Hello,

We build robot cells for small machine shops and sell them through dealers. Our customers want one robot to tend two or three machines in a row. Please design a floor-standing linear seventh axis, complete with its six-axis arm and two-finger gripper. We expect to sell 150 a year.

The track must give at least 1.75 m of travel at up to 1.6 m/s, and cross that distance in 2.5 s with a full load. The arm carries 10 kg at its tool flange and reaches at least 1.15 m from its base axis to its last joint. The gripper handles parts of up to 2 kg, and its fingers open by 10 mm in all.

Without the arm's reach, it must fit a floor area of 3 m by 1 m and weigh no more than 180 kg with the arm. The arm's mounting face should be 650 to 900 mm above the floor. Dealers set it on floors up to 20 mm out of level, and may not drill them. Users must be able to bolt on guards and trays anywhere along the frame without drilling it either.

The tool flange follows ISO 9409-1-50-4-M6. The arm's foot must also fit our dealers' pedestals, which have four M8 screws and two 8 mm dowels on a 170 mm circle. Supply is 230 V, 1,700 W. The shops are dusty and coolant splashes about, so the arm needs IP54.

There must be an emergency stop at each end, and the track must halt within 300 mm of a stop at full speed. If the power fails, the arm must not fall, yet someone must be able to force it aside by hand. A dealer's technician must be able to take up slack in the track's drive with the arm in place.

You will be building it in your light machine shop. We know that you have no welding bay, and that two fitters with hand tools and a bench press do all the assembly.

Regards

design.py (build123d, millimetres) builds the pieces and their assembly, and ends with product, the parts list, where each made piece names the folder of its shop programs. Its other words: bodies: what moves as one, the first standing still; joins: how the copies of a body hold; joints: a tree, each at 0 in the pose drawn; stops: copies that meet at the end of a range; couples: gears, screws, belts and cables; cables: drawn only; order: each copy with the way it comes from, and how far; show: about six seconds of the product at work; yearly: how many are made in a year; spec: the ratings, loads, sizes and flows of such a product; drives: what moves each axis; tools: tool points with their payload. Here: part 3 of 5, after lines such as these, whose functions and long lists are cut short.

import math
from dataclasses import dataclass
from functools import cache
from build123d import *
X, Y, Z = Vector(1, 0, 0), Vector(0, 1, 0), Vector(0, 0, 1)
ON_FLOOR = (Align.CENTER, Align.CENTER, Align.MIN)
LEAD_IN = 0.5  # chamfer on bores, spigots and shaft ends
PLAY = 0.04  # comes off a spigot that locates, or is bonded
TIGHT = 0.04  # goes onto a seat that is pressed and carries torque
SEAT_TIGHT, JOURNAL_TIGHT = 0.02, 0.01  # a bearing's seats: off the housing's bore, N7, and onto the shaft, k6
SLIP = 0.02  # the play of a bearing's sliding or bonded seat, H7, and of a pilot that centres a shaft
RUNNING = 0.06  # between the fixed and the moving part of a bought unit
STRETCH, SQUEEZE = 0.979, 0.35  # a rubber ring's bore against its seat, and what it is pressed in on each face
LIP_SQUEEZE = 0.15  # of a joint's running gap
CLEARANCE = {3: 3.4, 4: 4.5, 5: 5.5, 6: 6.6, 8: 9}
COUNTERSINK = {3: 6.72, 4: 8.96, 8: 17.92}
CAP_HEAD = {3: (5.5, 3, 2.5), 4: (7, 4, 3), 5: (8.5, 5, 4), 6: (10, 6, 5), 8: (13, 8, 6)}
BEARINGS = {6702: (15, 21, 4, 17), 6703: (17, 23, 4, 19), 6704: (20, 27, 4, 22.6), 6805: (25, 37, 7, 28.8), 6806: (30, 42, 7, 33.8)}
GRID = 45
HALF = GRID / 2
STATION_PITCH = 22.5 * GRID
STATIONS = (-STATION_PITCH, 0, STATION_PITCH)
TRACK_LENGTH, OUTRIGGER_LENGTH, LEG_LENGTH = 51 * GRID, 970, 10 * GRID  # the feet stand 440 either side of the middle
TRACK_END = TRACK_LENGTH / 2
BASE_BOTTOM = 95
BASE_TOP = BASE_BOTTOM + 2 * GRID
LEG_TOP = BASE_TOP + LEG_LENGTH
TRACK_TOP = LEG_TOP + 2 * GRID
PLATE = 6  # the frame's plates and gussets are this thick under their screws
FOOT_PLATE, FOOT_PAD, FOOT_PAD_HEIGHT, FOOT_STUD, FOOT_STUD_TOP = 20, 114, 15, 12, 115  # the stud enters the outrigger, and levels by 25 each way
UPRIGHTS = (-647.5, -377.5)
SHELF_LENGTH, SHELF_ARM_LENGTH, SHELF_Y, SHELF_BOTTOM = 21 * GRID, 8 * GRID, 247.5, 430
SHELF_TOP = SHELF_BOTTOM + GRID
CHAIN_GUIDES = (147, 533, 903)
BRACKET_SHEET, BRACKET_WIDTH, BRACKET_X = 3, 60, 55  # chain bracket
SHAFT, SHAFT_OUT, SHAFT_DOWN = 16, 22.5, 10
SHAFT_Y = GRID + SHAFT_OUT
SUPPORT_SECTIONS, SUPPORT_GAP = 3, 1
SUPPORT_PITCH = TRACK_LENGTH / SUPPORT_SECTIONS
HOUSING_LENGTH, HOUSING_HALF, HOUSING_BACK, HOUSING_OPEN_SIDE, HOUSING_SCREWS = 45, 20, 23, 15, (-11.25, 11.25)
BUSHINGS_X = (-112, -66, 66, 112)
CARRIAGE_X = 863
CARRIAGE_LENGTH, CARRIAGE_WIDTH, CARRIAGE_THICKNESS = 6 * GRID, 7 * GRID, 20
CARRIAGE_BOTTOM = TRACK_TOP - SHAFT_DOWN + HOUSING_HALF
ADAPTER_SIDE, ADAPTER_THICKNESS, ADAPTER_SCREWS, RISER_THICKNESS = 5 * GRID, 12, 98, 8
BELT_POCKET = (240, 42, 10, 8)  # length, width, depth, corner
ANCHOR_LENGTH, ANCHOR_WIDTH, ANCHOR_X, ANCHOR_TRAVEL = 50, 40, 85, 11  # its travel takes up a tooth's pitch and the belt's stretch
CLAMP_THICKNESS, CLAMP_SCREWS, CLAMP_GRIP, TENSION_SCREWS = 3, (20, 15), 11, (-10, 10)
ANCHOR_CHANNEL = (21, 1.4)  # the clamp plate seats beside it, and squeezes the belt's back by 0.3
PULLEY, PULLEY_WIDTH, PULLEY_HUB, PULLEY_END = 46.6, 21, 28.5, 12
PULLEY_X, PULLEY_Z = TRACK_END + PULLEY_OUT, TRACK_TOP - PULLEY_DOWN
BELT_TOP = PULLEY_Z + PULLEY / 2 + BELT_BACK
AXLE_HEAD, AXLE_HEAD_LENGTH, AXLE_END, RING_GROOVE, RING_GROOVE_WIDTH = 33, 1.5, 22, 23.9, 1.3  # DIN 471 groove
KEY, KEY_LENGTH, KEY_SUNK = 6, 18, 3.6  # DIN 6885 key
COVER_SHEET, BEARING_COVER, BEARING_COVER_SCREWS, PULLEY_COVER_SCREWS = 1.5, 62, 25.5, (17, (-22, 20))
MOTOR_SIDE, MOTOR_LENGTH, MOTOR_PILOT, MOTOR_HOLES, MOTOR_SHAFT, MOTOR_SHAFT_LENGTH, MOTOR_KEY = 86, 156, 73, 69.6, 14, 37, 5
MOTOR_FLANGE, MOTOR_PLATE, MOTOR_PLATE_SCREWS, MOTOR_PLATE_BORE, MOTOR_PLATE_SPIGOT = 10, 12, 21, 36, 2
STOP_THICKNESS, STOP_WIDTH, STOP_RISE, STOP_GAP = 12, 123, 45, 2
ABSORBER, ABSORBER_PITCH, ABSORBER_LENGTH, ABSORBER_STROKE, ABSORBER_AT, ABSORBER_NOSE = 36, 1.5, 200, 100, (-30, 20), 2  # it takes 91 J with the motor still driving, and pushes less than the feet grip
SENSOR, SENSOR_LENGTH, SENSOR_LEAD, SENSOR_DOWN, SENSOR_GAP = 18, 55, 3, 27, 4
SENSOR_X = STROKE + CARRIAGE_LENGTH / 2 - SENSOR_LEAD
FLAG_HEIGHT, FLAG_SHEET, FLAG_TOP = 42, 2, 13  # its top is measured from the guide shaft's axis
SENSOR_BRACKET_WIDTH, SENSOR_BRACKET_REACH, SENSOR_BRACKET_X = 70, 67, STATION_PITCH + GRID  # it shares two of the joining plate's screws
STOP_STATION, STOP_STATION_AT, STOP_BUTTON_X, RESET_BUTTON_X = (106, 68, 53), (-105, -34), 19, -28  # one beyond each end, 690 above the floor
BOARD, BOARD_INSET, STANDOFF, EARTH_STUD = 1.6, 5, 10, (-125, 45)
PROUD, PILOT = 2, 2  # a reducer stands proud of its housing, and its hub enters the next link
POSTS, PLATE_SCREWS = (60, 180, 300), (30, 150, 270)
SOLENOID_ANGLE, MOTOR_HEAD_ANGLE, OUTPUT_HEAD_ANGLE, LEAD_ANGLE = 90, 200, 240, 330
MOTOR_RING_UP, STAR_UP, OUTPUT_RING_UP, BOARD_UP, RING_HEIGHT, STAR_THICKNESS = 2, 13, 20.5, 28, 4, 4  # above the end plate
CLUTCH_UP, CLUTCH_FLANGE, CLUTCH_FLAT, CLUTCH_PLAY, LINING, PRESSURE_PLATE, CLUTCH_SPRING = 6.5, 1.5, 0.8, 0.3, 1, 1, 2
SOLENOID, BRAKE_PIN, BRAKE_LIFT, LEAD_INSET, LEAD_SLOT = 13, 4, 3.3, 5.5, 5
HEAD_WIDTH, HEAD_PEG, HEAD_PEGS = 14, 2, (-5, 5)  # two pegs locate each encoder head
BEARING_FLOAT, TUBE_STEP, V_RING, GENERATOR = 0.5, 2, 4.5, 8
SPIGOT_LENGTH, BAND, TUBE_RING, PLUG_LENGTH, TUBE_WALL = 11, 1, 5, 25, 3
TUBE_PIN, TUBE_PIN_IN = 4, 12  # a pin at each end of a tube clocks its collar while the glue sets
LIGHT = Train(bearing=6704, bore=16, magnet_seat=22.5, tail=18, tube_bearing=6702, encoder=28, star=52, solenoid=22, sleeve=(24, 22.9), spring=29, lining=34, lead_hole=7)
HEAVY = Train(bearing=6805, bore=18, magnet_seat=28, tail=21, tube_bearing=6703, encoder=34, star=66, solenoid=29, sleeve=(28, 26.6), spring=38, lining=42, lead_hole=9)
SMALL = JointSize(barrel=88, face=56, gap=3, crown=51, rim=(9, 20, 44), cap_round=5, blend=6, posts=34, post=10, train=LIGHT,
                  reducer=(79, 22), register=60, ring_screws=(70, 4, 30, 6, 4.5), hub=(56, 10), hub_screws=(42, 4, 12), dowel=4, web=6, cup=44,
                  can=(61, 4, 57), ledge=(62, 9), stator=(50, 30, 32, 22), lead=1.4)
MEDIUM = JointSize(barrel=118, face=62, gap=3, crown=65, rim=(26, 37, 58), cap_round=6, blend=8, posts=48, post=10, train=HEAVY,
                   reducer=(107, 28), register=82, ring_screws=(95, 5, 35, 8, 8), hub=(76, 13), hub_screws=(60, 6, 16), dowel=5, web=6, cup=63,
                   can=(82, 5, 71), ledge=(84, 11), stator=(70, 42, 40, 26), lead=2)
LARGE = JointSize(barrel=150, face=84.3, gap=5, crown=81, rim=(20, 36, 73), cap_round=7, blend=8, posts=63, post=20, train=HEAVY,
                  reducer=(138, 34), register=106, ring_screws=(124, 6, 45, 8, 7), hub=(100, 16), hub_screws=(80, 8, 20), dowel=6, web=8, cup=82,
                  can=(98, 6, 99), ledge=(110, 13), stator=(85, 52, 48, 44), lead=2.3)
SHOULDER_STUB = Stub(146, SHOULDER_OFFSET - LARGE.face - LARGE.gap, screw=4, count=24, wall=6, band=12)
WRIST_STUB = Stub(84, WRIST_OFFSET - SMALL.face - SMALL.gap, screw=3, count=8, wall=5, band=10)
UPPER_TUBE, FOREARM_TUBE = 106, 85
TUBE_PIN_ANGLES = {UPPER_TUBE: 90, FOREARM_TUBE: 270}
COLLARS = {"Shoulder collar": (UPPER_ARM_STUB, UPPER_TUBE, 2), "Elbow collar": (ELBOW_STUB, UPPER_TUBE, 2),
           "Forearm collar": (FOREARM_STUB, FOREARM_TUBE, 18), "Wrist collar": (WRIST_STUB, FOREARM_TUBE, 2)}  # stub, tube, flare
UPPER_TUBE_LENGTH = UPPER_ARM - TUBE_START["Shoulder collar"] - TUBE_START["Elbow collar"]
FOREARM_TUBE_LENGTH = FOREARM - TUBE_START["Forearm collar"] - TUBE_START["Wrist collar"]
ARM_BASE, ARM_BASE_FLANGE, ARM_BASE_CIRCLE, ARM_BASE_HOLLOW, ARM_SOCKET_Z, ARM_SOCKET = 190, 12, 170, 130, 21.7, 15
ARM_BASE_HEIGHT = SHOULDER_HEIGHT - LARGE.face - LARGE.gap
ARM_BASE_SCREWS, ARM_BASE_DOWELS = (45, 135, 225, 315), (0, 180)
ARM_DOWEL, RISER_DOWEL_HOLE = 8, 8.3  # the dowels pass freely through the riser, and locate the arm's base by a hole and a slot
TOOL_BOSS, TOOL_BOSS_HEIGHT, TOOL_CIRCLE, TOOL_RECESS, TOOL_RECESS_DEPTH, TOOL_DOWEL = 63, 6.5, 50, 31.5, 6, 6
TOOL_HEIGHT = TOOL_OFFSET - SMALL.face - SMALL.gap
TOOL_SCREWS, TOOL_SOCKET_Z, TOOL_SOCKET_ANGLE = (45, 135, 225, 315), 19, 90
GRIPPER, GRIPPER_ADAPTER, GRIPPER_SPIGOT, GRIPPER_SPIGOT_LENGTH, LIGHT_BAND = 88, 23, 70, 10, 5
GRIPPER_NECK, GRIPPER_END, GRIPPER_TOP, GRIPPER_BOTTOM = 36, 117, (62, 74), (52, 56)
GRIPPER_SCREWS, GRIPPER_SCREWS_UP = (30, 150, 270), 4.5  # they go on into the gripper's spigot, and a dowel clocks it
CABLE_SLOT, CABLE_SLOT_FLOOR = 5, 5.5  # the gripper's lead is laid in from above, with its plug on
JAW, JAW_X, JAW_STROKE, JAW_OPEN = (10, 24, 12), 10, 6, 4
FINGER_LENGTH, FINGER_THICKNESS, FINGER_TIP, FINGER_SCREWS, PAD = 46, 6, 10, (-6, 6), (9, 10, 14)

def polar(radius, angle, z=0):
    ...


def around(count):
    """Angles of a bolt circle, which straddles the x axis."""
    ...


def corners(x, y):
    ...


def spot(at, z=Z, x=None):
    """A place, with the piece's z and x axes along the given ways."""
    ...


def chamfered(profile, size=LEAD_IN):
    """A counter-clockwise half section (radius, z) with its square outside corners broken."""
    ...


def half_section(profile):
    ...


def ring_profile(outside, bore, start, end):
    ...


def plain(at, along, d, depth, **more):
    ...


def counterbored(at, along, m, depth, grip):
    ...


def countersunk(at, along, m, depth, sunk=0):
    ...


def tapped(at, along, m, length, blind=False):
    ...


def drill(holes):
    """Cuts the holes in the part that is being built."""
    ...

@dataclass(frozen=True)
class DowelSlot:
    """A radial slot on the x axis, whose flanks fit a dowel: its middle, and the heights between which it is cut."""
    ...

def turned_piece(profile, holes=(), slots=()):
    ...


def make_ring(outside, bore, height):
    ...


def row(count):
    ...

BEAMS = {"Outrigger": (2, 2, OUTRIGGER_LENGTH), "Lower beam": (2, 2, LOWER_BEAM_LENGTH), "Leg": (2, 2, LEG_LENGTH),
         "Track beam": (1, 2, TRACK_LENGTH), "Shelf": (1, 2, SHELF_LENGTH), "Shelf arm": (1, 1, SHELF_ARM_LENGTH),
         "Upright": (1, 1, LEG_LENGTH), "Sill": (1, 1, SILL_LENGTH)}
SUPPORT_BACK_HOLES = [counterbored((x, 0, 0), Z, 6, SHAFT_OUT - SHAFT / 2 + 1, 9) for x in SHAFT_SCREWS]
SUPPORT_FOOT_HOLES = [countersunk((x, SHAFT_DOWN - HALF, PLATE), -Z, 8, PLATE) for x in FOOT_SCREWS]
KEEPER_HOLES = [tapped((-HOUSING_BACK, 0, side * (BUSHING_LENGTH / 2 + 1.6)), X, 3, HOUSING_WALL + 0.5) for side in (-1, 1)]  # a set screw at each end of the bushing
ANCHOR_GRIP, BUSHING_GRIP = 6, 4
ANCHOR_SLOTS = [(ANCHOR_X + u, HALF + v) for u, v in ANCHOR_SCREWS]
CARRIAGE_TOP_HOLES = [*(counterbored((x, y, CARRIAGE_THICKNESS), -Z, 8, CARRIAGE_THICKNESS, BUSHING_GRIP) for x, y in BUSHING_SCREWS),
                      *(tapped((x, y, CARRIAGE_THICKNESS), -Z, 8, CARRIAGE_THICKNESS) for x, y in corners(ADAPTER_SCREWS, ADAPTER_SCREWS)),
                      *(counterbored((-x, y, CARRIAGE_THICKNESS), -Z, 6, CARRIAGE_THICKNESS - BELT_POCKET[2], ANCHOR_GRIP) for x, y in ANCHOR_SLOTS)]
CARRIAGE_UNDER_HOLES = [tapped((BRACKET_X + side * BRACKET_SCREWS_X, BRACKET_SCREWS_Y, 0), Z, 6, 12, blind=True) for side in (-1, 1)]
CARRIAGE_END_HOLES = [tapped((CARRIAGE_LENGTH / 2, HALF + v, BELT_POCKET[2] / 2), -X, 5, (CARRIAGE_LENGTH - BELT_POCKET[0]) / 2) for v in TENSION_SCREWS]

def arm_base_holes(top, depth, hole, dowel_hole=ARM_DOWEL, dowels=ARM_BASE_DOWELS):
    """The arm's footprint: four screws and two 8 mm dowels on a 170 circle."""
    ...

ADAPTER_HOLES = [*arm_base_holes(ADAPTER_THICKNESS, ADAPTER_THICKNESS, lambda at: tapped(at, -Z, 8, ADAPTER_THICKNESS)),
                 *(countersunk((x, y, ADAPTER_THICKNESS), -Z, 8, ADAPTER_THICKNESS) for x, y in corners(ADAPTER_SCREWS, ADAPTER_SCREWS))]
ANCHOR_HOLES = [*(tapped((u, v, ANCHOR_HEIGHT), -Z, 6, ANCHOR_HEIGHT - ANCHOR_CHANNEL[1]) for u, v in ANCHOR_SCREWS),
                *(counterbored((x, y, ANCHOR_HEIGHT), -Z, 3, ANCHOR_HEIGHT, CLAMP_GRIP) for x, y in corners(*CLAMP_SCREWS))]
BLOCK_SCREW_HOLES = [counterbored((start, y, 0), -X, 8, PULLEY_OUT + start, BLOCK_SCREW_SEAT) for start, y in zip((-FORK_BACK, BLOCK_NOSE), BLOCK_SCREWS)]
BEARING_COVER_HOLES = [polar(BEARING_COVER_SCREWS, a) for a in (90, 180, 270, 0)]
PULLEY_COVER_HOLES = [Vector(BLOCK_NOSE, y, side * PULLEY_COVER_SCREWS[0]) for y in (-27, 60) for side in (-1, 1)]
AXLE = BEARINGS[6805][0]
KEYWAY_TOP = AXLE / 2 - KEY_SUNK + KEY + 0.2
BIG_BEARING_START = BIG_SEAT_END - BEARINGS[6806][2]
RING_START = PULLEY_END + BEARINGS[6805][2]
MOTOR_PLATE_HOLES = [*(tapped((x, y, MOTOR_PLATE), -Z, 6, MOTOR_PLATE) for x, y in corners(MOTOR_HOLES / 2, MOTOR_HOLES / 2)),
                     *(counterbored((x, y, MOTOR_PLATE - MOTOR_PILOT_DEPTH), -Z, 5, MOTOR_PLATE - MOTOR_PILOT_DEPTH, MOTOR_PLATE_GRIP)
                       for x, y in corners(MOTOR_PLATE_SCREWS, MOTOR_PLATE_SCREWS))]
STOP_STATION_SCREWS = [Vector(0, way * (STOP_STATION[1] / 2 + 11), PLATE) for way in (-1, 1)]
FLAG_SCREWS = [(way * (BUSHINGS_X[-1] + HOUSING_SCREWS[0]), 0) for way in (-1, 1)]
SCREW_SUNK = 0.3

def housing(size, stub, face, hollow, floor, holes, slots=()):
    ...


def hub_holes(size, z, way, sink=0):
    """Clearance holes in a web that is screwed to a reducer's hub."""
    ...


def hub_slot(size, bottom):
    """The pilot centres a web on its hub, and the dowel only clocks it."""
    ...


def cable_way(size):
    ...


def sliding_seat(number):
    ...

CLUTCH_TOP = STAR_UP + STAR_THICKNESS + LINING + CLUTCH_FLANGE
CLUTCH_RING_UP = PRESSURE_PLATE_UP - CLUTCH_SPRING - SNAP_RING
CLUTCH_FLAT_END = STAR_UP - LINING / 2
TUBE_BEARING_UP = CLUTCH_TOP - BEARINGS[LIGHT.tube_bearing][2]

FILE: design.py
def rotor_shaft_profile(size):
    train, width = size.train, size.bearing_width
    nose, journal, seat, ring = (train.nose + TIGHT) / 2, (train.journal + JOURNAL_TIGHT) / 2, (train.magnet_seat - PLAY) / 2, (train.ring_seat - PLAY) / 2
    start, end, collar, journal_start = size.generator, size.deck + TUBE_BEARING_UP - 0.5, size.stator[2] + 1, size.front_bearing + 0.2
    steps = [(nose, start, journal_start), (journal, journal_start, size.front_bearing + width), (seat, size.front_bearing + width, collar - 2),
             (seat + 1.5, collar - 2, collar), (seat, collar, size.rear_bearing), (journal, size.rear_bearing, size.deck + MOTOR_RING_UP),
             (ring, size.deck + MOTOR_RING_UP, size.deck + CLUTCH_UP), ((train.tail + TIGHT) / 2, size.deck + CLUTCH_UP, end)]
    return chamfered([(train.bore / 2, start), *((r, z) for r, low, high in steps for z in (low, high)), (train.bore / 2, end)], 0.3)


def make_small_rotor_shaft():
    return turned_piece(rotor_shaft_profile(SMALL))


def make_medium_rotor_shaft():
    return turned_piece(rotor_shaft_profile(MEDIUM))


def make_large_rotor_shaft():
    return turned_piece(rotor_shaft_profile(LARGE))


def deck_radius(size):
    return size.posts + 4


def end_plate_profile(size):
    """The rear bearing floats in it."""
    outside, pilot, seat_end = sliding_seat(size.train.bearing) / 2, (size.stator[0] - SLIP) / 2, size.rear_bearing + size.bearing_width + BEARING_FLOAT
    return chamfered([(outside, size.rear_bearing), (pilot, size.rear_bearing), (pilot, size.can[2]), (deck_radius(size), size.can[2]),
                      (deck_radius(size), size.deck), (outside - 1.5, size.deck), (outside - 1.5, seat_end), (outside, seat_end)])


def head_screws(size):
    """Where the two encoder heads are screwed down."""
    return polar(size.train.encoder / 2 + 8, MOTOR_HEAD_ANGLE, size.deck), polar(size.train.star / 2 + 6.5, OUTPUT_HEAD_ANGLE, size.deck)


def lead_hole(size):
    return polar(size.stator[0] / 2 - LEAD_INSET, LEAD_ANGLE, size.deck)


def end_plate_holes(size):
    def depth(at):
        return size.deck - (size.rear_bearing if math.hypot(at.X, at.Y) < size.stator[0] / 2 + 2 else size.can[2])

    solenoid, leads = polar(size.train.solenoid, SOLENOID_ANGLE, size.deck), lead_hole(size)
    pegs = [at + polar(v, angle + 90) for at, angle in zip(head_screws(size), (MOTOR_HEAD_ANGLE, OUTPUT_HEAD_ANGLE)) for v in HEAD_PEGS]
    return [*(plain(at, -Z, CLEARANCE[3], depth(at)) for at in (polar(size.can_screws, a, size.deck) for a in PLATE_SCREWS)),
            *(tapped(at, -Z, 3, depth(at)) for at in (*head_screws(size), *(polar(size.posts, a, size.deck) for a in POSTS))),
            *(plain(at, -Z, HEAD_PEG, depth(at), reamed=True) for at in pegs),
            tapped(solenoid, -Z, 4, depth(solenoid)), plain(leads, -Z, size.train.lead_hole, depth(leads))]


def end_plate(size):
    with BuildPart() as plate:
        revolve(half_section(end_plate_profile(size)), Axis.Z)
        split(bisect_by=Plane.YZ.offset(size.flat), keep=Keep.BOTTOM)
        drill(end_plate_holes(size))
        with Locations(lead_hole(size)):  # the motor's leads are laid in from the side, with their plug on
            Box(size.flat, LEAD_SLOT, GRID, align=(Align.MIN, Align.CENTER, Align.CENTER), mode=Mode.SUBTRACT)
    return plate.part


def make_small_end_plate():
    return end_plate(SMALL)


def make_medium_end_plate():
    return end_plate(MEDIUM)


def make_large_end_plate():
    return end_plate(LARGE)


STAR_SPOKES, STAR_SPOKE = 6, 5


def star_outline(train):
    with BuildSketch() as star:
        Circle(train.solenoid - 4)
        with PolarLocations(train.star / 4, STAR_SPOKES):
            RectangleRounded(train.star / 2, STAR_SPOKE, 1)
    return star.sketch


def star_wheel(train):
    """The solenoid's pin rises between its spokes when the power is off."""
    with BuildPart() as wheel:
        extrude(star_outline(train), STAR_THICKNESS, dir=Z)
        Hole((train.sleeve[0] + CLUTCH_PLAY) / 2)
    return wheel.part


def make_small_star_wheel():
    return star_wheel(LIGHT)


def make_large_star_wheel():
    return star_wheel(HEAVY)


def clutch_hub_profile(train):
    bore, sleeve, flange, seat = train.tail / 2, train.sleeve[0] / 2, train.lining / 2, sliding_seat(train.tube_bearing) / 2
    return chamfered([(bore, CLUTCH_UP), (sleeve, CLUTCH_UP), (sleeve, CLUTCH_TOP - CLUTCH_FLANGE), (flange, CLUTCH_TOP - CLUTCH_FLANGE), (flange, CLUTCH_TOP),
                      (seat, CLUTCH_TOP), (seat, TUBE_BEARING_UP), (bore, TUBE_BEARING_UP)], 0.3)


def clutch_hub(train):
    """Pressed on the rotor's tail; it carries the clutch outside, and the cable tube's bearing inside."""
    sleeve, groove = train.sleeve
    with BuildPart() as hub:
        revolve(half_section(clutch_hub_profile(train)), Axis.Z)
        revolve(half_section(ring_profile(sleeve + 1, groove, CLUTCH_RING_UP, CLUTCH_RING_UP + RING_GROOVE_WIDTH)), Axis.Z, mode=Mode.SUBTRACT)
        with Locations((sleeve / 2 - CLUTCH_FLAT, 0, CLUTCH_FLAT_END)):
            Box(sleeve, sleeve, sleeve, align=(Align.MIN, Align.CENTER, Align.MAX), mode=Mode.SUBTRACT)
    return hub.part


def make_small_clutch_hub():
    return clutch_hub(LIGHT)


def make_large_clutch_hub():
    return clutch_hub(HEAVY)


def pressure_plate(train):
    """The hub's flat turns it."""
    r = (train.sleeve[0] + CLUTCH_PLAY) / 2
    with BuildSketch() as bore:
        Circle(r)
        split(bisect_by=Plane.YZ.offset(r - CLUTCH_FLAT), keep=Keep.BOTTOM)
    with BuildPart() as plate:
        Cylinder(train.lining / 2, PRESSURE_PLATE, align=ON_FLOOR)
        extrude(bore.sketch, PRESSURE_PLATE, dir=Z, mode=Mode.SUBTRACT)
    return plate.part


def make_small_pressure_plate():
    return pressure_plate(LIGHT)


def make_large_pressure_plate():
    return pressure_plate(HEAVY)


def make_lining(train):
    return make_ring(train.lining, train.sleeve[0] + CLUTCH_PLAY, LINING)


def make_clutch_spring(train):
    return make_ring(train.spring, train.sleeve[0] + CLUTCH_PLAY, CLUTCH_SPRING)


ARMATURE, ARMATURE_START, ARMATURE_END = 7, 1.5, 5.2


def make_solenoid():
    pin, room, top, roof = (BRAKE_PIN + RUNNING) / 2, (ARMATURE + RUNNING) / 2, STAR_UP - 3, ARMATURE_END + BRAKE_LIFT
    return turned_piece([(0, -5), (2, -5), (2, 0), (SOLENOID / 2, 0), (SOLENOID / 2, top), (pin, top), (pin, roof), (room, roof), (room, ARMATURE_START), (0, ARMATURE_START)])


def make_brake_pin():
    """The solenoid's plunger with the power on: it is pulled down against its spring, clear of the star wheel."""
    tip = STAR_UP - 0.8
    return turned_piece(chamfered([(0, ARMATURE_START), (ARMATURE / 2, ARMATURE_START), (ARMATURE / 2, ARMATURE_END), (BRAKE_PIN / 2, ARMATURE_END), (BRAKE_PIN / 2, tip), (0, tip)], 0.3))


def make_lead_grommet(size):
    # It is slit along one side, to go round the leads
    r, bore, end = size.train.lead_hole / STRETCH / 2, size.train.lead_hole / 2 - 0.8, size.rear_bearing - size.deck
    return turned_piece([(bore, end), (r - 0.3, end), (r, end + 1), (r, 0), (r + 1, 0), (r + 1, 1), (bore, 1)])


def make_bus_bush(size):
    """Keeps the bus off the edges of the hub and the web, and is as wide inside as the cable tube."""
    return turned_piece(chamfered(ring_profile(cable_way(size) / STRETCH, size.train.tube_bore, PILOT, PILOT + SMALL.web), 1))


def head_pegs():
    """The two pegs under an encoder head."""
    return [Solid.make_cylinder((HEAD_PEG - SLIP) / 2, 3, Plane((0, v, -3))) for v in HEAD_PEGS]


def make_motor_head():
    """Reads the rotor's ring; its origin is its screw, and the ring lies toward -x."""
    with BuildPart() as head:
        with Locations((-1.5, 0)):
            Box(12, HEAD_WIDTH, MOTOR_RING_UP + RING_HEIGHT, align=ON_FLOOR)
        Hole(CLEARANCE[3] / 2)
        add(head_pegs())
    return head.part


OUTPUT_HEAD_GRIP = 15


def make_output_head(train):
    """Reaches over the star wheel to the ring on the cable tube."""
    reach, top = train.star / 2 + 6 - train.encoder / 2, OUTPUT_RING_UP + RING_HEIGHT
    with BuildPart() as head:
        with BuildSketch(Plane.XZ):
            Polygon((-4.5, 0), (4.5, 0), (4.5, top), (-reach, top), (-reach, OUTPUT_RING_UP), (-4.5, OUTPUT_RING_UP), align=None)
        extrude(amount=HEAD_WIDTH / 2, both=True)
        drill([counterbored((0, 0, top), -Z, 3, top, OUTPUT_HEAD_GRIP)])
        add(head_pegs())
    return head.part


def make_output_ring(train):
    """Its collar stops on the inner ring of the cable tube's bearing."""
    bore, collar, r, low = train.cable_tube / 2, BEARINGS[train.tube_bearing][3] / 2, train.encoder / 2, CLUTCH_TOP - OUTPUT_RING_UP
    return turned_piece([(bore, low), (collar, low), (collar, 0), (r, 0), (r, RING_HEIGHT), (bore, RING_HEIGHT)])


def cable_tube_length(size):
    return size.gap - TUBE_STEP + size.deck + OUTPUT_RING_UP + RING_HEIGHT


def cable_tube(size):
    """It turns with the output, keeps the cable off the rotor, and carries the output encoder's ring beside a bearing of its own."""
    return make_ring(size.train.cable_tube - SLIP, size.train.tube_bore, cable_tube_length(size))


def make_small_cable_tube():
    return cable_tube(SMALL)


def make_medium_cable_tube():
    return cable_tube(MEDIUM)


def make_large_cable_tube():
    return cable_tube(LARGE)


# The bus's plugs pass one after the other through board, tube and bush: XT30 for power, 10.2 x 5.2, and JST GH for signals, 6.3 x 4.2
BOARD_SLOT, WIRE_HOLE, WIRE_PITCH = (14, 9), 2.15, 6
BOARD_PLUGS = {"shaft signal": (-15, -4.5), "stub signal": (21, 0.7), "motor": (22, -12), "brake": (-11, 28), "motor encoder": (-27, -13), "output encoder": (-13, -28)}
BUS_PADS = {LIGHT: {"shaft bus": (-15, 5), "stub bus": (19.5, 10)}, HEAVY: {"shaft bus": (-36, 0), "stub bus": (24, 17)}}


def board_plugs(size):
    return BOARD_PLUGS | BUS_PADS[size.train]


def wire_holes(size):
    """Where the bus's power cores are soldered in: one pair at a wrist, and two pairs at the other joints."""
    count = 2 if size.train is LIGHT else 4
    return [(x, y + (k - (count - 1) / 2) * WIRE_PITCH) for x, y in BUS_PADS[size.train].values() for k in range(count)]


def drive_board(size):
    with BuildPart() as board:
        with BuildSketch():
            Circle(deck_radius(size))
            split(bisect_by=Plane.YZ.offset(size.flat), keep=Keep.BOTTOM)
            SlotOverall(*BOARD_SLOT, mode=Mode.SUBTRACT)
            with Locations(*[polar(size.posts, a) for a in POSTS]):
                Circle(1.6, mode=Mode.SUBTRACT)
            with Locations(*wire_holes(size)):
                Circle(WIRE_HOLE / 2, mode=Mode.SUBTRACT)
        extrude(amount=BOARD)
    return board.part


def make_small_drive_board():
    return drive_board(SMALL)


def make_medium_drive_board():
    return drive_board(MEDIUM)


def make_large_drive_board():
    return drive_board(LARGE)


# ---------------------------------------------------------------- what joins the joints; z = 0 is the stub's end, and z points into the stub

SPIGOT_WALL = 7


def spigot_holes(stub):
    return [tapped(polar(stub.spigot / 2, a, stub.band / 2), polar(-1, a), stub.screw, SPIGOT_WALL + 0.5) for a in around(stub.count)]


def output_flange_profile(size, stub):
    r, hub, way, floor = stub.spigot / 2, size.hub[0] / 2, cable_way(size) / 2, PILOT + size.web
    cup = min(r - SPIGOT_WALL, size.hub_screws[0] / 2 + CAP_HEAD[size.hub_screws[1]][0] / 2 + 8)
    return chamfered([(hub, 0), (r, 0), (r, SPIGOT_LENGTH), (cup, SPIGOT_LENGTH), (cup, floor), (way, floor), (way, PILOT), (hub, PILOT)])


def output_flange_holes(size, stub, sink=0):
    r = stub.spigot / 2
    return [*hub_holes(size, PILOT + size.web, -Z, sink), *(tapped(polar(r, a, stub.band / 2), polar(-1, a), stub.screw, 2 * stub.screw + 1.5, blind=True) for a in around(stub.count))]


def make_shoulder_flange():
    return turned_piece(output_flange_profile(LARGE, SHOULDER_STUB), output_flange_holes(LARGE, SHOULDER_STUB, COUNTERSINK[8]), [hub_slot(LARGE, PILOT)])


def make_wrist_flange():
    return turned_piece(output_flange_profile(SMALL, WRIST_STUB), output_flange_holes(SMALL, WRIST_STUB), [hub_slot(SMALL, PILOT)])


def collar_profile(name):
    stub, tube, flare = COLLARS[name]
    r, plug, lip = stub.spigot / 2, (tube - 2 * TUBE_WALL) / 2 - 0.1, max(stub.diameter - 4, tube) / 2
    seat = -TUBE_RING - flare
    bore = min(r - SPIGOT_WALL, plug - 3)
    cone = [(tube / 2, seat), (lip, -TUBE_RING - 1)] if lip > tube / 2 else [(lip, seat)]
    eased = [(r - SPIGOT_WALL, SPIGOT_LENGTH), (r - SPIGOT_WALL, 0), (bore, seat)] if r - SPIGOT_WALL > bore else [(bore, SPIGOT_LENGTH), (bore, -TUBE_RING), (plug - 3, seat - 5)]
    return chamfered([(plug - 3, seat - PLUG_LENGTH), (plug, seat - PLUG_LENGTH), (plug, seat), *cone, (lip, -TUBE_RING), (r, -TUBE_RING), (r, SPIGOT_LENGTH), *eased])


def collar_pin_hole(name):
    """It is drilled in the same jig as the screws' holes, and so sets them to the tube."""
    stub, tube, flare = COLLARS[name]
    angle = -TUBE_PIN_ANGLES[tube]
    return plain(polar(tube / 2 - TUBE_WALL - 0.1, angle, -TUBE_RING - flare - TUBE_PIN_IN), polar(-1, angle), TUBE_PIN, 3.3, reamed=True)


def collar_holes(name):
    return [*spigot_holes(COLLARS[name][0]), collar_pin_hole(name)]


def collar(name):
    return turned_piece(collar_profile(name), collar_holes(name))


def make_shoulder_collar():
    return collar("Shoulder collar")


def make_elbow_collar():
    return collar("Elbow collar")


def make_forearm_collar():
    return collar("Forearm collar")


def make_wrist_collar():
    return collar("Wrist collar")


def tube_holes(tube, length):
    """Reamed in line, they keep the axes at a link's two ends parallel."""
    angle = TUBE_PIN_ANGLES[tube]
    return [plain(polar(tube / 2, angle, z), polar(-1, angle), TUBE_PIN, TUBE_WALL + 0.3, reamed=True) for z in (TUBE_PIN_IN, length - TUBE_PIN_IN)]


def link_tube(tube, length):
    return turned_piece(ring_profile(tube, tube - 2 * TUBE_WALL, 0, length), tube_holes(tube, length))


def make_upper_arm_tube():
    return link_tube(UPPER_TUBE, UPPER_TUBE_LENGTH)


def make_forearm_tube():
    return link_tube(FOREARM_TUBE, FOREARM_TUBE_LENGTH)


def make_band(stub):
    return make_ring(stub.diameter, stub.diameter - 2 * BAND, stub.band)


def make_tube_ring(name):
    stub, tube, flare = COLLARS[name]
    return turned_piece(chamfered(ring_profile(max(stub.diameter, tube + 2), stub.spigot * STRETCH, -TUBE_RING - SQUEEZE, SQUEEZE), 1))


def make_joint_seal(size):
    """Sits on the reducer's rim; its lip wipes the next link."""
    r, rim, face, tip = size.radius - 0.3, size.reducer[0] / 2, PROUD - size.gap + 0.3, PROUD - size.gap * (1 + LIP_SQUEEZE)
    lip = [(rim, face), (rim + 0.5, tip), (rim + 1.3, tip), (rim + 1.8, face)]
    return turned_piece([(rim * STRETCH, face), *lip, (r, face), (r, PROUD), (rim * STRETCH, PROUD)])


ARM_BASE_WEB = ARM_BASE_HEIGHT - PILOT - LARGE.web
ARM_BASE_PROFILE = chamfered([(ARM_BASE_HOLLOW / 2, 0), (ARM_BASE / 2, 0), (ARM_BASE / 2, ARM_BASE_FLANGE), (LARGE.radius, ARM_BASE_FLANGE), (LARGE.radius, ARM_BASE_HEIGHT),
                              (LARGE.hub[0] / 2, ARM_BASE_HEIGHT), (LARGE.hub[0] / 2, ARM_BASE_HEIGHT - PILOT), (cable_way(LARGE) / 2, ARM_BASE_HEIGHT - PILOT),
                              (cable_way(LARGE) / 2, ARM_BASE_WEB), (ARM_BASE_HOLLOW / 2, ARM_BASE_WEB)])
ARM_BASE_HOLES = [*arm_base_holes(ARM_BASE_FLANGE, ARM_BASE_FLANGE, lambda at: plain(at, -Z, 8.5, ARM_BASE_FLANGE), dowels=ARM_BASE_DOWELS[:1]), *hub_holes(LARGE, ARM_BASE_HEIGHT - PILOT, -Z),
                  plain((0, LARGE.radius, ARM_SOCKET_Z), -Y, 11, 11, thread=12, length=11, pitch=1)]
ARM_BASE_SLOTS = [DowelSlot(ARM_DOWEL, polar(ARM_BASE_CIRCLE / 2, ARM_BASE_DOWELS[1]).X, 0, ARM_BASE_FLANGE), hub_slot(LARGE, ARM_BASE_WEB)]


def make_arm_base():
    return turned_piece(ARM_BASE_PROFILE, ARM_BASE_HOLES, ARM_BASE_SLOTS)


TOOL_BODY, TOOL_WAY = TOOL_HEIGHT - TOOL_BOSS_HEIGHT, cable_way(SMALL) + 6
TOOL_FLANGE_PROFILE = chamfered([(SMALL.hub[0] / 2, 0), (SMALL.radius - 0.5, 0), (SMALL.radius - 0.5, TOOL_BODY), (TOOL_BOSS / 2, TOOL_BODY), (TOOL_BOSS / 2, TOOL_HEIGHT),
                                 (TOOL_RECESS / 2, TOOL_HEIGHT), (TOOL_RECESS / 2, TOOL_HEIGHT - TOOL_RECESS_DEPTH), (TOOL_WAY / 2, TOOL_HEIGHT - TOOL_RECESS_DEPTH),
                                 (TOOL_WAY / 2, PILOT), (SMALL.hub[0] / 2, PILOT)])

TOOL_FLANGE_HOLES = [*(counterbored(polar(SMALL.hub_screws[0] / 2, a, TOOL_HEIGHT), -Z, 4, TOOL_HEIGHT - PILOT, SMALL.web) for a in around(8)),
                     *(tapped(polar(TOOL_CIRCLE / 2, a, TOOL_HEIGHT), -Z, 6, 12, blind=True) for a in TOOL_SCREWS),
                     plain(polar(TOOL_CIRCLE / 2, 180, TOOL_HEIGHT), -Z, TOOL_DOWEL, 8, blind=True, reamed=True),
                     plain(polar(SMALL.radius - 0.5, TOOL_SOCKET_ANGLE, TOOL_SOCKET_Z), polar(-1, TOOL_SOCKET_ANGLE), 7, 33, blind=True, thread=8, length=10, pitch=1)]


def make_flange_plug():
    """Shuts the cable way behind the flange's recess."""
    floor = TOOL_HEIGHT - TOOL_RECESS_DEPTH
    return turned_piece(chamfered(ring_profile(TOOL_WAY / STRETCH, 0, floor - 4, floor)))


def make_tool_flange():
    return turned_piece(TOOL_FLANGE_PROFILE, TOOL_FLANGE_HOLES, [hub_slot(SMALL, PILOT)])


# ---------------------------------------------------------------- gripper; z = 0 is the tool flange's face, and the jaws move along x

ADAPTER_FLOOR = GRIPPER_ADAPTER - GRIPPER_SPIGOT_LENGTH
GRIPPER_ADAPTER_PROFILE = chamfered([(8, -4), ((TOOL_RECESS - PLAY) / 2, -4), ((TOOL_RECESS - PLAY) / 2, 0), (GRIPPER / 2, 0), (GRIPPER / 2, GRIPPER_ADAPTER),
                                     (GRIPPER_SPIGOT / 2, GRIPPER_ADAPTER), (GRIPPER_SPIGOT / 2, ADAPTER_FLOOR), (8, ADAPTER_FLOOR)])
GRIPPER_ADAPTER_HOLES = [*(counterbored(polar(TOOL_CIRCLE / 2, a, ADAPTER_FLOOR), -Z, 6, ADAPTER_FLOOR, PLATE) for a in TOOL_SCREWS),
                         plain(polar(TOOL_CIRCLE / 2, 180, ADAPTER_FLOOR), -Z, TOOL_DOWEL, ADAPTER_FLOOR, reamed=True),
                         *(countersunk(polar(GRIPPER / 2, a, ADAPTER_FLOOR + GRIPPER_SCREWS_UP), polar(-1, a), 4, (GRIPPER - GRIPPER_SPIGOT) / 2 + 0.3, SCREW_SUNK) for a in GRIPPER_SCREWS)]
GRIPPER_HOLES = [*(tapped(polar(GRIPPER_SPIGOT / 2, a, ADAPTER_FLOOR + GRIPPER_SCREWS_UP), polar(-1, a), 4, 10, blind=True) for a in GRIPPER_SCREWS),
                 plain(polar(TOOL_CIRCLE / 2, 180, ADAPTER_FLOOR), Z, TOOL_DOWEL, 8, blind=True)]
GUIDE = (JAW[0] + JAW_STROKE, 16, 8)  # each jaw's T-guide: length, width, height
GUIDE_X = JAW_X - JAW_OPEN + JAW_STROKE / 2


def make_gripper_adapter():
    with BuildPart() as adapter:
        revolve(half_section(GRIPPER_ADAPTER_PROFILE), Axis.Z)
        drill(GRIPPER_ADAPTER_HOLES)
        with Locations(Pos(0, 0, CABLE_SLOT_FLOOR) * Rot(0, 0, TOOL_SOCKET_ANGLE)):
            Box(GRIPPER, CABLE_SLOT, GRIPPER_ADAPTER, align=(Align.MIN, Align.CENTER, Align.MIN), mode=Mode.SUBTRACT)
    return adapter.part


def gripper_taper(grow=0):
    with BuildPart() as taper:
        for z, (length, width) in ((GRIPPER_NECK, GRIPPER_TOP), (GRIPPER_END, GRIPPER_BOTTOM)):
            with BuildSketch(Plane.XY.offset(z)):
                RectangleRounded(length + 2 * grow, width + 2 * grow, 10 + grow)
        loft()
    return taper.part


def make_gripper_body():
    spigot = (GRIPPER_SPIGOT - PLAY) / 2
    with BuildPart() as body:
        add(gripper_taper())
        fillet(body.edges().group_by(Axis.Z)[-1], 4)
        revolve(half_section([(0, ADAPTER_FLOOR), (spigot - LEAD_IN, ADAPTER_FLOOR), (spigot, ADAPTER_FLOOR + LEAD_IN), (spigot, GRIPPER_ADAPTER + LIGHT_BAND),
                              (GRIPPER / 2, GRIPPER_ADAPTER + LIGHT_BAND), (GRIPPER / 2, GRIPPER_NECK - 2), (25, GRIPPER_NECK + 6), (0, GRIPPER_NECK + 6)]), Axis.Z)
        with Locations((0, -GRIPPER_BOTTOM[1] / 2, GRIPPER_END - 17)):  # hood over the jaw sensors
            Box(26, 14, 22)
        with Locations(*[(side * GUIDE_X, 0, GRIPPER_END - 3 - GUIDE[2] / 2) for side in (-1, 1)]):
            Box(*GUIDE, mode=Mode.SUBTRACT)
        with Locations(*[(side * GUIDE_X, 0, GRIPPER_END) for side in (-1, 1)]):
            Box(GUIDE[0], GUIDE[1] - 6, 8, mode=Mode.SUBTRACT)
        drill(GRIPPER_HOLES)
    return body.part


def make_gripper_panel():
    """One of the gripper's two white side covers."""
    with BuildPart() as panel:
        add(gripper_taper(1.5))
        add(gripper_taper(), mode=Mode.SUBTRACT)
        with BuildSketch(Plane.YZ):
            Polygon((-31, GRIPPER_NECK + 6), (31, GRIPPER_NECK + 6), (19, GRIPPER_END - 9), (-19, GRIPPER_END - 9), align=None)
        extrude(amount=GRIPPER, mode=Mode.INTERSECT)
    return panel.part


JAW_HOLES = [tapped((JAW[0] / 2, y, JAW[2] / 2 + 0.5), -X, 3, JAW[0]) for y in FINGER_SCREWS]


def make_gripper_jaw():
    """z = 0 is the gripper's lower face."""
    with BuildPart() as jaw:
        with Locations((0, 0, 0.5)):
            Box(*JAW, align=ON_FLOOR)
        Box(JAW[0], GUIDE[1] - 6 - 2 * RUNNING, 8)
        with Locations((0, 0, -3 - GUIDE[2] / 2)):
            Box(JAW[0], GUIDE[1] - 2 * RUNNING, GUIDE[2] - 2 * RUNNING)
        drill(JAW_HOLES)
    return jaw.part


FINGER_OUTLINE = [(0, -JAW[1] / 2), (JAW[2] + 4, -JAW[1] / 2), (FINGER_LENGTH, -FINGER_TIP / 2), (FINGER_LENGTH, FINGER_TIP / 2), (JAW[2] + 4, JAW[1] / 2), (0, JAW[1] / 2)]
FINGER_HOLES = [countersunk((JAW[2] / 2, y, FINGER_THICKNESS), -Z, 3, FINGER_THICKNESS) for y in FINGER_SCREWS]


def finger_outline():
    with BuildSketch() as outline:
        Polygon(*FINGER_OUTLINE, align=None)
        fillet(outline.vertices(), 1.5)
    return outline.sketch


def make_finger():
    with BuildPart() as finger:
        extrude(finger_outline(), FINGER_THICKNESS, dir=Z)
        drill(FINGER_HOLES)
    return finger.part


def make_finger_pad():
    with BuildPart() as pad:
        Box(PAD[2], PAD[1] - 1, PAD[0], align=(Align.MAX, Align.CENTER, Align.MAX))
    return pad.part


# ---------------------------------------------------------------- where each copy stands, and the order in which it goes in

# Every screw in the arm, the carriage and the belt drive takes threadlocker
places, bodies, joins, order = {}, {"frame": []}, [], []
SCREW_NAMES = {"ISO4762": "Cap screw", "ISO7380": "Button screw", "ISO10642": "Countersunk screw", "ISO4026": "Set screw"}


def listed(vector):
    return [round(v, 4) + 0.0 for v in Vector(vector)]


def seen(frame, at):
    return (frame * Pos(Vector(at))).position


def aimed(frame, way):
    return seen(frame, way) - frame.position


class Bench:
    """A sub-assembly: its places and ways are given in its own frame."""

    def __init__(self, name, frame=Location(), body="frame"):
        self.name, self.frame, self.body, self.steps = name, frame, body, []

    def at(self, frame=None, body=None):
        """The same sub-assembly, worked on in another frame or for another body."""
        other = Bench(self.name, self.frame if frame is None else frame, body or self.body)
        other.steps = self.steps
        return other

    def place(self, piece, where=Location(), body=None):
        places.setdefault(piece, []).append(self.frame * where)
        name = f"{piece}-{len(places[piece])}"
        bodies.setdefault(body or self.body, []).append(name)
        return name

    def step(self, names, way, travel, aside=None):
        """aside: a second move, for what cannot go on straight."""
        way = aimed(self.frame, way)
        moves = {"path": [listed(way * travel), listed(aimed(self.frame, aside))]} if aside else {"from": listed(way), "travel": travel}
        self.steps.append({"put": names, **(moves if self.steps else {})})
        return names

    def put(self, piece, where=Location(), way=Z, travel=40, body=None):
        return self.step([self.place(piece, where, body)], way, travel)[0]

    def several(self, piece, spots, travel, aside=None):
        """Copies that each come in along their own z."""
        names, by_way = [self.place(piece, where) for where in spots], {}
        for name, where in zip(names, spots):
            by_way.setdefault(tuple(listed(aimed(where, Z))), []).append(name)
        for way, together in by_way.items():
            self.step(together, Vector(way), travel, aside)
        return names

    def screws(self, standard, m, length, spots, deep=0, aside=None):
        """deep: how far down a pocket the heads sit."""
        return self.several(f"{SCREW_NAMES[standard]} M{m}x{length}", spots, length + 2 + deep, aside)

    def screws_in(self, standard, m, length, holes, sunk=0, deep=0):
        """A screw in each clearance hole, with its head on the mouth or in the counterbore."""
        spots = [spot(h.at + h.along * (h.recess_depth + sunk), -h.along) for h in holes if h.d == CLEARANCE[m] and not h.thread]
        return self.screws(standard, m, length, spots, deep + max(h.recess_depth for h in holes))

    def bearing(self, number, where, way, shaft, housing):
        inner, outer = self.place(f"Bearing {number} inner ring", where, shaft), self.place(f"Bearing {number} outer ring", where, housing)
        return self.step([inner, outer], way, 60)

    def wrap(self, piece, where, how):
        name = self.place(piece, where)
        self.steps.append({"put": [name], "in_place": how})
        return name

    def fit(self, other, way=Z, travel=100):
        first = not self.steps
        self.steps.append({"group": other.name, "steps": other.steps})
        self.steps.append({"put": ["@" + other.name]} if first else {"put": ["@" + other.name], "from": listed(aimed(self.frame, way)), "travel": travel})


site = Bench("site")
site.steps = order
beams = []


def new_beam(piece, start, along, across):
    """A beam on a bench of its own, where its T-nuts are slid in."""
    bench = Bench(f"{piece.lower()} {len(places.get(piece, [])) + 1}")
    bench.copy, bench.axis, bench.size = bench.put(piece, spot(start, along, across)), along, BEAMS[piece]
    bench.inverse, bench.nuts = spot(start, along, across).inverse(), []
    bench.steps.append({"put": bench.nuts, "from": listed(along), "travel": bench.size[2]})
    beams.append(bench)
    return bench


def t_nut(at, normal, count):
    """A T-nut with so many holes in the slot under this point of a beam's face."""
    for bench in beams:
        point, (cols, rows, length) = seen(bench.inverse, Vector(at) - normal), bench.size
        if abs(point.X) < cols * HALF and abs(point.Y) < rows * HALF and 0 < point.Z < length:
            bench.nuts.append(bench.place(("T-nut", "Double T-nut", "Triple T-nut")[count - 1], spot(at, normal, bench.axis)))
            return [Vector(at) + bench.axis * u for u in row(count)]


def bolt(bench, seats, grip=PLATE, length=20, aside=None, later=()):
    """M8 screws into T-nuts; a seat is a point of the beam's face, the face's normal and the number of screws. later: points whose screws come with another piece."""
    spots = [spot(point + normal * grip, normal) for at, normal, count in seats for point in t_nut(at, normal, count) if point not in later]
    bench.screws("ISO7380", 8, length, spots, aside=aside)


def brace(cells, *angles):
    """Gussets, each given by its corner and the ways of its two flanges."""
    for corner, a, b in angles:
        site.put("Gusset" if cells == 2 else "Small gusset", spot(corner, a + b, a - b), (a + b).normalized(), 15)
        seats = [(Vector(corner) + leg * cells * HALF + a.cross(b) * v, normal, cells) for leg, normal in ((a, b), (b, a)) for v in row(cells)]
        bolt(site, seats, aside=(a + b) * cells * 16)


def cap_ends(bench, piece, start):
    for at, way in ((start, -bench.axis), (start + bench.axis * bench.size[2], bench.axis)):
        joins.append([bench.put(piece, spot(at, way, X), way, 15), bench.copy, "press"])


# Base: outriggers on their feet, lower beams and legs
BASE_MIDDLE = BASE_BOTTOM + GRID
for k, x in enumerate(STATIONS):
    if k:
        start = Vector(STATIONS[k - 1] + GRID, 0, BASE_MIDDLE)
        site.fit(new_beam("Lower beam", start, X, Y))
        brace(2, *[(start + way * GRID, X, way) for way in (-Y, Y)])
    start = Vector(x, -OUTRIGGER_LENGTH / 2, BASE_MIDDLE)
    outrigger = new_beam("Outrigger", start, Y, X)
    cap_ends(outrigger, "Outrigger cap", start)
    for side in (-1, 1):
        under = Vector(x, side * (OUTRIGGER_LENGTH / 2 - GRID), BASE_BOTTOM)
        outrigger.put("Foot plate", spot(under, -Z, X), -Z)
        bolt(outrigger, [(under + X * u, -Z, 2) for u in row(2)])
        foot = Bench(f"foot {2 * k + (side > 0) + 1}", Pos(under.X, under.Y))
        foot.step([foot.place("Foot pad"), foot.place("Foot sole"), foot.place("Foot stud")], Z, 0)
        foot.put("Foot nut", Pos(0, 0, BASE_BOTTOM - FOOT_PLATE - 6))
        outrigger.fit(foot, -Z, 50)
    site.fit(outrigger, X)
    if k:
        brace(2, *[(Vector(x - GRID, 0, BASE_MIDDLE) + way * GRID, -X, way) for way in (-Y, Y)])
for x in STATIONS:
    site.fit(new_beam("Leg", (x, 0, BASE_TOP), Z, X))
    brace(2, *[(Vector(x, 0, BASE_TOP) + way * GRID, Z, way) for way in (-Y, Y, -X, X) if abs(x + way.X) <= STATION_PITCH])

# Uprights and sill for the cabinets
for x, way in zip(UPRIGHTS, (-X, X)):
    site.fit(new_beam("Upright", (x, -HALF, BASE_TOP), Z, X))
    brace(1, (Vector(x, -HALF, BASE_TOP) + way * HALF, Z, way))
site.fit(new_beam("Sill", (UPRIGHTS[0] + HALF, -HALF, BASE_TOP + HALF), X, Y), -Y, 60)
brace(1, *[((sum(UPRIGHTS) / 2 + u, 0, BASE_TOP), Z, Y) for u in (-1.5 * GRID, 1.5 * GRID)])

# Track beams with their guide shafts; the rear one carries the belt
SENSOR_SCREWS = {side: [Vector(side * SENSOR_BRACKET_X + u, GRID, LEG_TOP + HALF) for u in row(2)] for side in (-1, 1)}
for side, word in ((-1, "front"), (1, "rear")):
    track = new_beam("Track beam", (-TRACK_END, side * HALF, TRACK_TOP - GRID), X, Y)
    rail = Bench(f"{word} rail")
    rail.put("Guide shaft", spot((0, side * SHAFT_Y, TRACK_TOP - SHAFT_DOWN), X, Z * side))
    for k in range(SUPPORT_SECTIONS):
        support = Bench(f"{word} support {k + 1}", spot(((k - 1) * SUPPORT_PITCH, side * GRID, TRACK_TOP - SHAFT_DOWN), Y * side, -X * side))
        support.put("Shaft support")
        support.screws_in("ISO10642", 8, 20, SUPPORT_FOOT_HOLES)
        support.step([support.place("T-nut", Pos(h.at.X, h.at.Y)) for h in SUPPORT_FOOT_HOLES], -Z, 10)
        rail.fit(support, -Y * side, 30)
        rail.at(support.frame).screws_in("ISO4762", 6, 18, SUPPORT_BACK_HOLES)
    track.fit(rail, X, TRACK_LENGTH)
    site.fit(track)
    for x in STATIONS:
        top = Vector(x, side * GRID, LEG_TOP)
        site.put("Joining plate", spot(top, Y * side, -X * side), Y * side)
        bolt(site, [*((top + Vector(3 * u, 0, HALF), Y * side, 3) for u in row(2)), *((top + Vector(u, 0, -1.5 * GRID), Y * side, 3) for u in row(2))],
             later=SENSOR_SCREWS[-1] + SENSOR_SCREWS[1])
brace(1, *[(Vector(x, -HALF, LEG_TOP) + way * HALF, -Z, way) for x, way in zip(UPRIGHTS, (-X, X))])

# Bushings
for side in (-1, 1):
    for x in BUSHINGS_X:
        unit = Bench(f"bushing {len(places.get('Ball bushing', [])) + 1}", spot((CARRIAGE_X + x, side * SHAFT_Y, TRACK_TOP - SHAFT_DOWN), -X * side, -Y * side), "carriage")
        joins.append([unit.put("Bushing housing"), unit.put("Ball bushing", travel=50), "press"])
        unit.screws("ISO4026", 3, 12, [spot(h.at, -X) for h in KEEPER_HOLES])
        unit.put("Grease nipple", spot((0, -HOUSING_HALF, 0), -Y), -Y, 10)
        site.fit(unit, X, TRACK_END - CARRIAGE_X - x + HOUSING_LENGTH)

# End blocks, pulleys and belt; the motor is behind the left block
block_frames = {"drive pulley": spot((-PULLEY_X, HALF, PULLEY_Z), -Y, -X), "idler pulley": spot((PULLEY_X, HALF, PULLEY_Z), Y, X)}
for body, frame in block_frames.items():
    end = site.at(frame)
    block = end.put("End block", way=X)
    end.screws_in("ISO4762", 8, 35, BLOCK_SCREW_HOLES)
    wheel = Bench(body, frame, body)
    pulley = wheel.put("Pulley")
    joins += [[wheel.put("Pulley flange", spot(way * PULLEY_WIDTH / 2, way, X), way, 10), pulley, "glue"] for way in (-Z, Z)]
    end.fit(wheel, X, 70)
    axle = Bench(f"{body} shaft", frame, body)
    shaft = axle.put("Pulley shaft")
    big = axle.bearing(6806, Pos(0, 0, BIG_BEARING_START), Z, body, "frame")
    axle.put("Pulley key", Pos(AXLE / 2 - KEY_SUNK, 0, 0), X, 10)
    end.fit(axle, -Z, 50)
    end.at(body=body).screws("ISO4026", 5, 6, [spot((KEYWAY_TOP - 0.2 + 6, 0, 0), X)], deep=3)  # it ends below the belt's teeth
    small = end.bearing(6805, Pos(0, 0, PULLEY_END), Z, body, "frame")
    ring = end.put("Snap ring", Pos(0, 0, RING_START), travel=10, body=body)
    joins += [[big[0], shaft, "press"], [big[1], block, "press"], [small[0], shaft, "press"], [small[1], block, "press"], [ring, shaft, "snap"]]
anchors = [site.at(spot((CARRIAGE_X + side * ANCHOR_X, HALF, BELT_TOP - ANCHOR_CHANNEL[1]), Z, X * side), "carriage") for side in (-1, 1)]
for anchor in anchors:
    anchor.put("Belt clamp", Pos(0, 0, -CLAMP_THICKNESS), travel=20)
site.wrap("Belt", Pos(0, HALF, PULLEY_Z), "threaded")
for anchor in anchors:
    anchor.put("Belt anchor", travel=20)
    anchor.screws_in("ISO4762", 3, CLAMP_GRIP + CLAMP_THICKNESS, ANCHOR_HOLES)
for body, frame in block_frames.items():
    end = site.at(frame)
    end.put("Pulley cover", way=X, travel=90)
    end.screws("ISO7380", 3, 5, [spot(at + X * COVER_SHEET, X) for at in PULLEY_COVER_HOLES])
    for way in (Z, -Z)[: 1 + (body == "idler pulley")]:
        end.put("Bearing cover", spot(way * HALF, way, X), way, 10)
        end.screws("ISO7380", 3, 5, [spot(at + way * (HALF + COVER_SHEET), way) for at in BEARING_COVER_HOLES])
motor_plate = site.at(block_frames["drive pulley"] * spot((0, 0, -HALF), -Z, X))
motor_plate.put("Motor plate")
motor_plate.screws_in("ISO4762", 5, 14, MOTOR_PLATE_HOLES)
motor = site.at(motor_plate.frame * Pos(0, 0, MOTOR_PLATE))
motor.step([motor.place("Stepper stator"), motor.place("Stepper rotor", Rot(0, 0, 180), "drive pulley")], Z, 50)
motor.screws("ISO4762", 6, 20, [Pos(x, y, MOTOR_FLANGE) for x, y in corners(MOTOR_HOLES / 2, MOTOR_HOLES / 2)])

# The carriage comes down over the two anchors; the right one slides, and the two screws in the carriage's end push it to tension the belt
carriage_frame = Pos(CARRIAGE_X, 0, CARRIAGE_BOTTOM)
carriage = Bench("carriage", carriage_frame, "carriage")
carriage.put("Carriage plate")
bracket_frame = spot((CARRIAGE_X + BRACKET_X, 0, CARRIAGE_BOTTOM), X, Y)
carriage.at(bracket_frame).put("Chain bracket", way=-Y)
carriage.screws("ISO7380", 6, 12, [spot(h.at - Z * BRACKET_SHEET, -Z) for h in CARRIAGE_UNDER_HOLES])
site.fit(carriage)
carriage = site.at(carriage_frame, "carriage")
carriage.screws_in("ISO4762", 8, 12, CARRIAGE_TOP_HOLES)
carriage.screws("ISO4026", 5, 25, [spot(h.at, X) for h in CARRIAGE_END_HOLES])
carriage.screws("ISO7380", 6, 16, [Pos(side * x, y, BELT_POCKET[2] + ANCHOR_GRIP) for side in (-1, 1) for x, y in ANCHOR_SLOTS], deep=4)
flag = site.at(spot((CARRIAGE_X, SHAFT_Y + HOUSING_BACK, TRACK_TOP - SHAFT_DOWN), Y, -X), "carriage")
flag.put("Sensor flag", travel=15)
flag.screws("ISO7380", 8, 10, [Pos(x, y, FLAG_SHEET) for x, y in FLAG_SCREWS])
deck = site.at(carriage_frame * Pos(0, 0, CARRIAGE_THICKNESS), "carriage")
adapter = deck.put("Adapter plate")
deck.screws_in("ISO10642", 8, 25, ADAPTER_HOLES)
joins += [[pin, adapter, "press"] for pin in deck.several("Dowel 8x28", [Pos(polar(ARM_BASE_CIRCLE / 2, a, 2)) for a in ARM_BASE_DOWELS], 30)]
deck.put("Riser", Pos(0, 0, ADAPTER_THICKNESS))

# End stops with their shock absorbers and stop buttons, and the sensors
SENSOR_FACE = SHAFT_Y + HOUSING_BACK + FLAG_SHEET + SENSOR_GAP
absorbers, stop_frames = {}, {}
for side, word in ((-1, "left"), (1, "right")):
    out = X * side
    face = Vector(side * TRACK_END, 0, TRACK_TOP)
    back = face + out * STOP_THICKNESS
    end_stop = site.put("End stop", spot(face - X * STOP_THICKNESS * (side < 0), X, Y), -Y, STOP_WIDTH)
    site.screws("ISO4762", 8, 30, [spot(back + Vector(0, -HALF, -z), out) for z in (HALF, 3 * HALF)])
    nose = spot(face + Vector(0, *ABSORBER_AT) - out * ABSORBER_NOSE, out, Y)
    absorbers[f"{word} absorber"] = nose, site.step([site.place("Shock absorber", nose), site.place("Absorber plunger", nose, f"{word} absorber")], out, ABSORBER_STROKE + 20)
    absorber = absorbers[f"{word} absorber"][1][0]
    lock_nut = site.put("Absorber nut", spot(back + Vector(0, *ABSORBER_AT), out, Y), out, ABSORBER_LENGTH)
    joins += [[absorber, end_stop, "glue"], [lock_nut, absorber, "glue"]]  # threadlocker
    stop_frames[side] = spot(back + Vector(0, *STOP_STATION_AT), out, -Y)
    station = site.at(stop_frames[side])
    station.step([station.place("Stop station"), station.place("Stop button", Pos(STOP_BUTTON_X, 0, STOP_STATION[2])),
                  station.place("Reset button", Pos(RESET_BUTTON_X, 0, STOP_STATION[2]))], Z, 30)
    station.screws("ISO7380", 8, 16, [Pos(at) for at in STOP_STATION_SCREWS])
    slot = Vector(side * SENSOR_BRACKET_X, GRID + PLATE, LEG_TOP + HALF)
    eye = Vector(side * SENSOR_X, slot.Y + SENSOR_BRACKET_REACH, TRACK_TOP - SENSOR_DOWN)
    switch = Bench(f"{word} sensor")
    switch.put("Sensor bracket", spot(slot, X, Y))
    switch.put("Sensor", spot((eye.X, SENSOR_FACE, eye.Z), Y), Y, 30)
    switch.put("Sensor nut", spot(eye, -Y, X), -Y, 16)
    switch.put("Sensor nut", spot(eye + Y * BRACKET_SHEET, Y, X), Y, SENSOR_LENGTH)
    site.fit(switch, Y, 100)
    site.screws("ISO7380", 8, 22, [spot(at + Y * (PLATE + BRACKET_SHEET), Y) for at in SENSOR_SCREWS[side]])

# Chain shelf and chain
for x, way in ((STATIONS[1], X), (STATIONS[2], -X)):
    flank = Vector(x, 0, SHELF_BOTTOM) + way * GRID
    start = flank + way * HALF + Vector(0, -GRID, -HALF)
    shelf_arm = new_beam("Shelf arm", start, Y, X)
    cap_ends(shelf_arm, "Shelf arm cap", start)
    site.fit(shelf_arm, way, 30)
    brace(1, *[(flank + Vector(0, y, -GRID), -Z, way) for y in row(2)])
site.fit(new_beam("Shelf", (GRID, SHELF_Y, SHELF_BOTTOM + HALF), X, Z), Y, 120)
brace(1, *[(Vector(x, SHELF_Y + y, SHELF_BOTTOM) + way * 2 * GRID, -Z, way) for x, way in ((STATIONS[1], X), (STATIONS[2], -X)) for y in row(2)[:1]])
for way in (-Y, Y):
    middles = [Vector(x, SHELF_Y, SHELF_TOP) + way * GRID for x in CHAIN_GUIDES]
    site.several("Chain guide", [spot(at, way, X) for at in middles], 20)
    bolt(site, [(at - Z * HALF, way, 2) for at in middles])
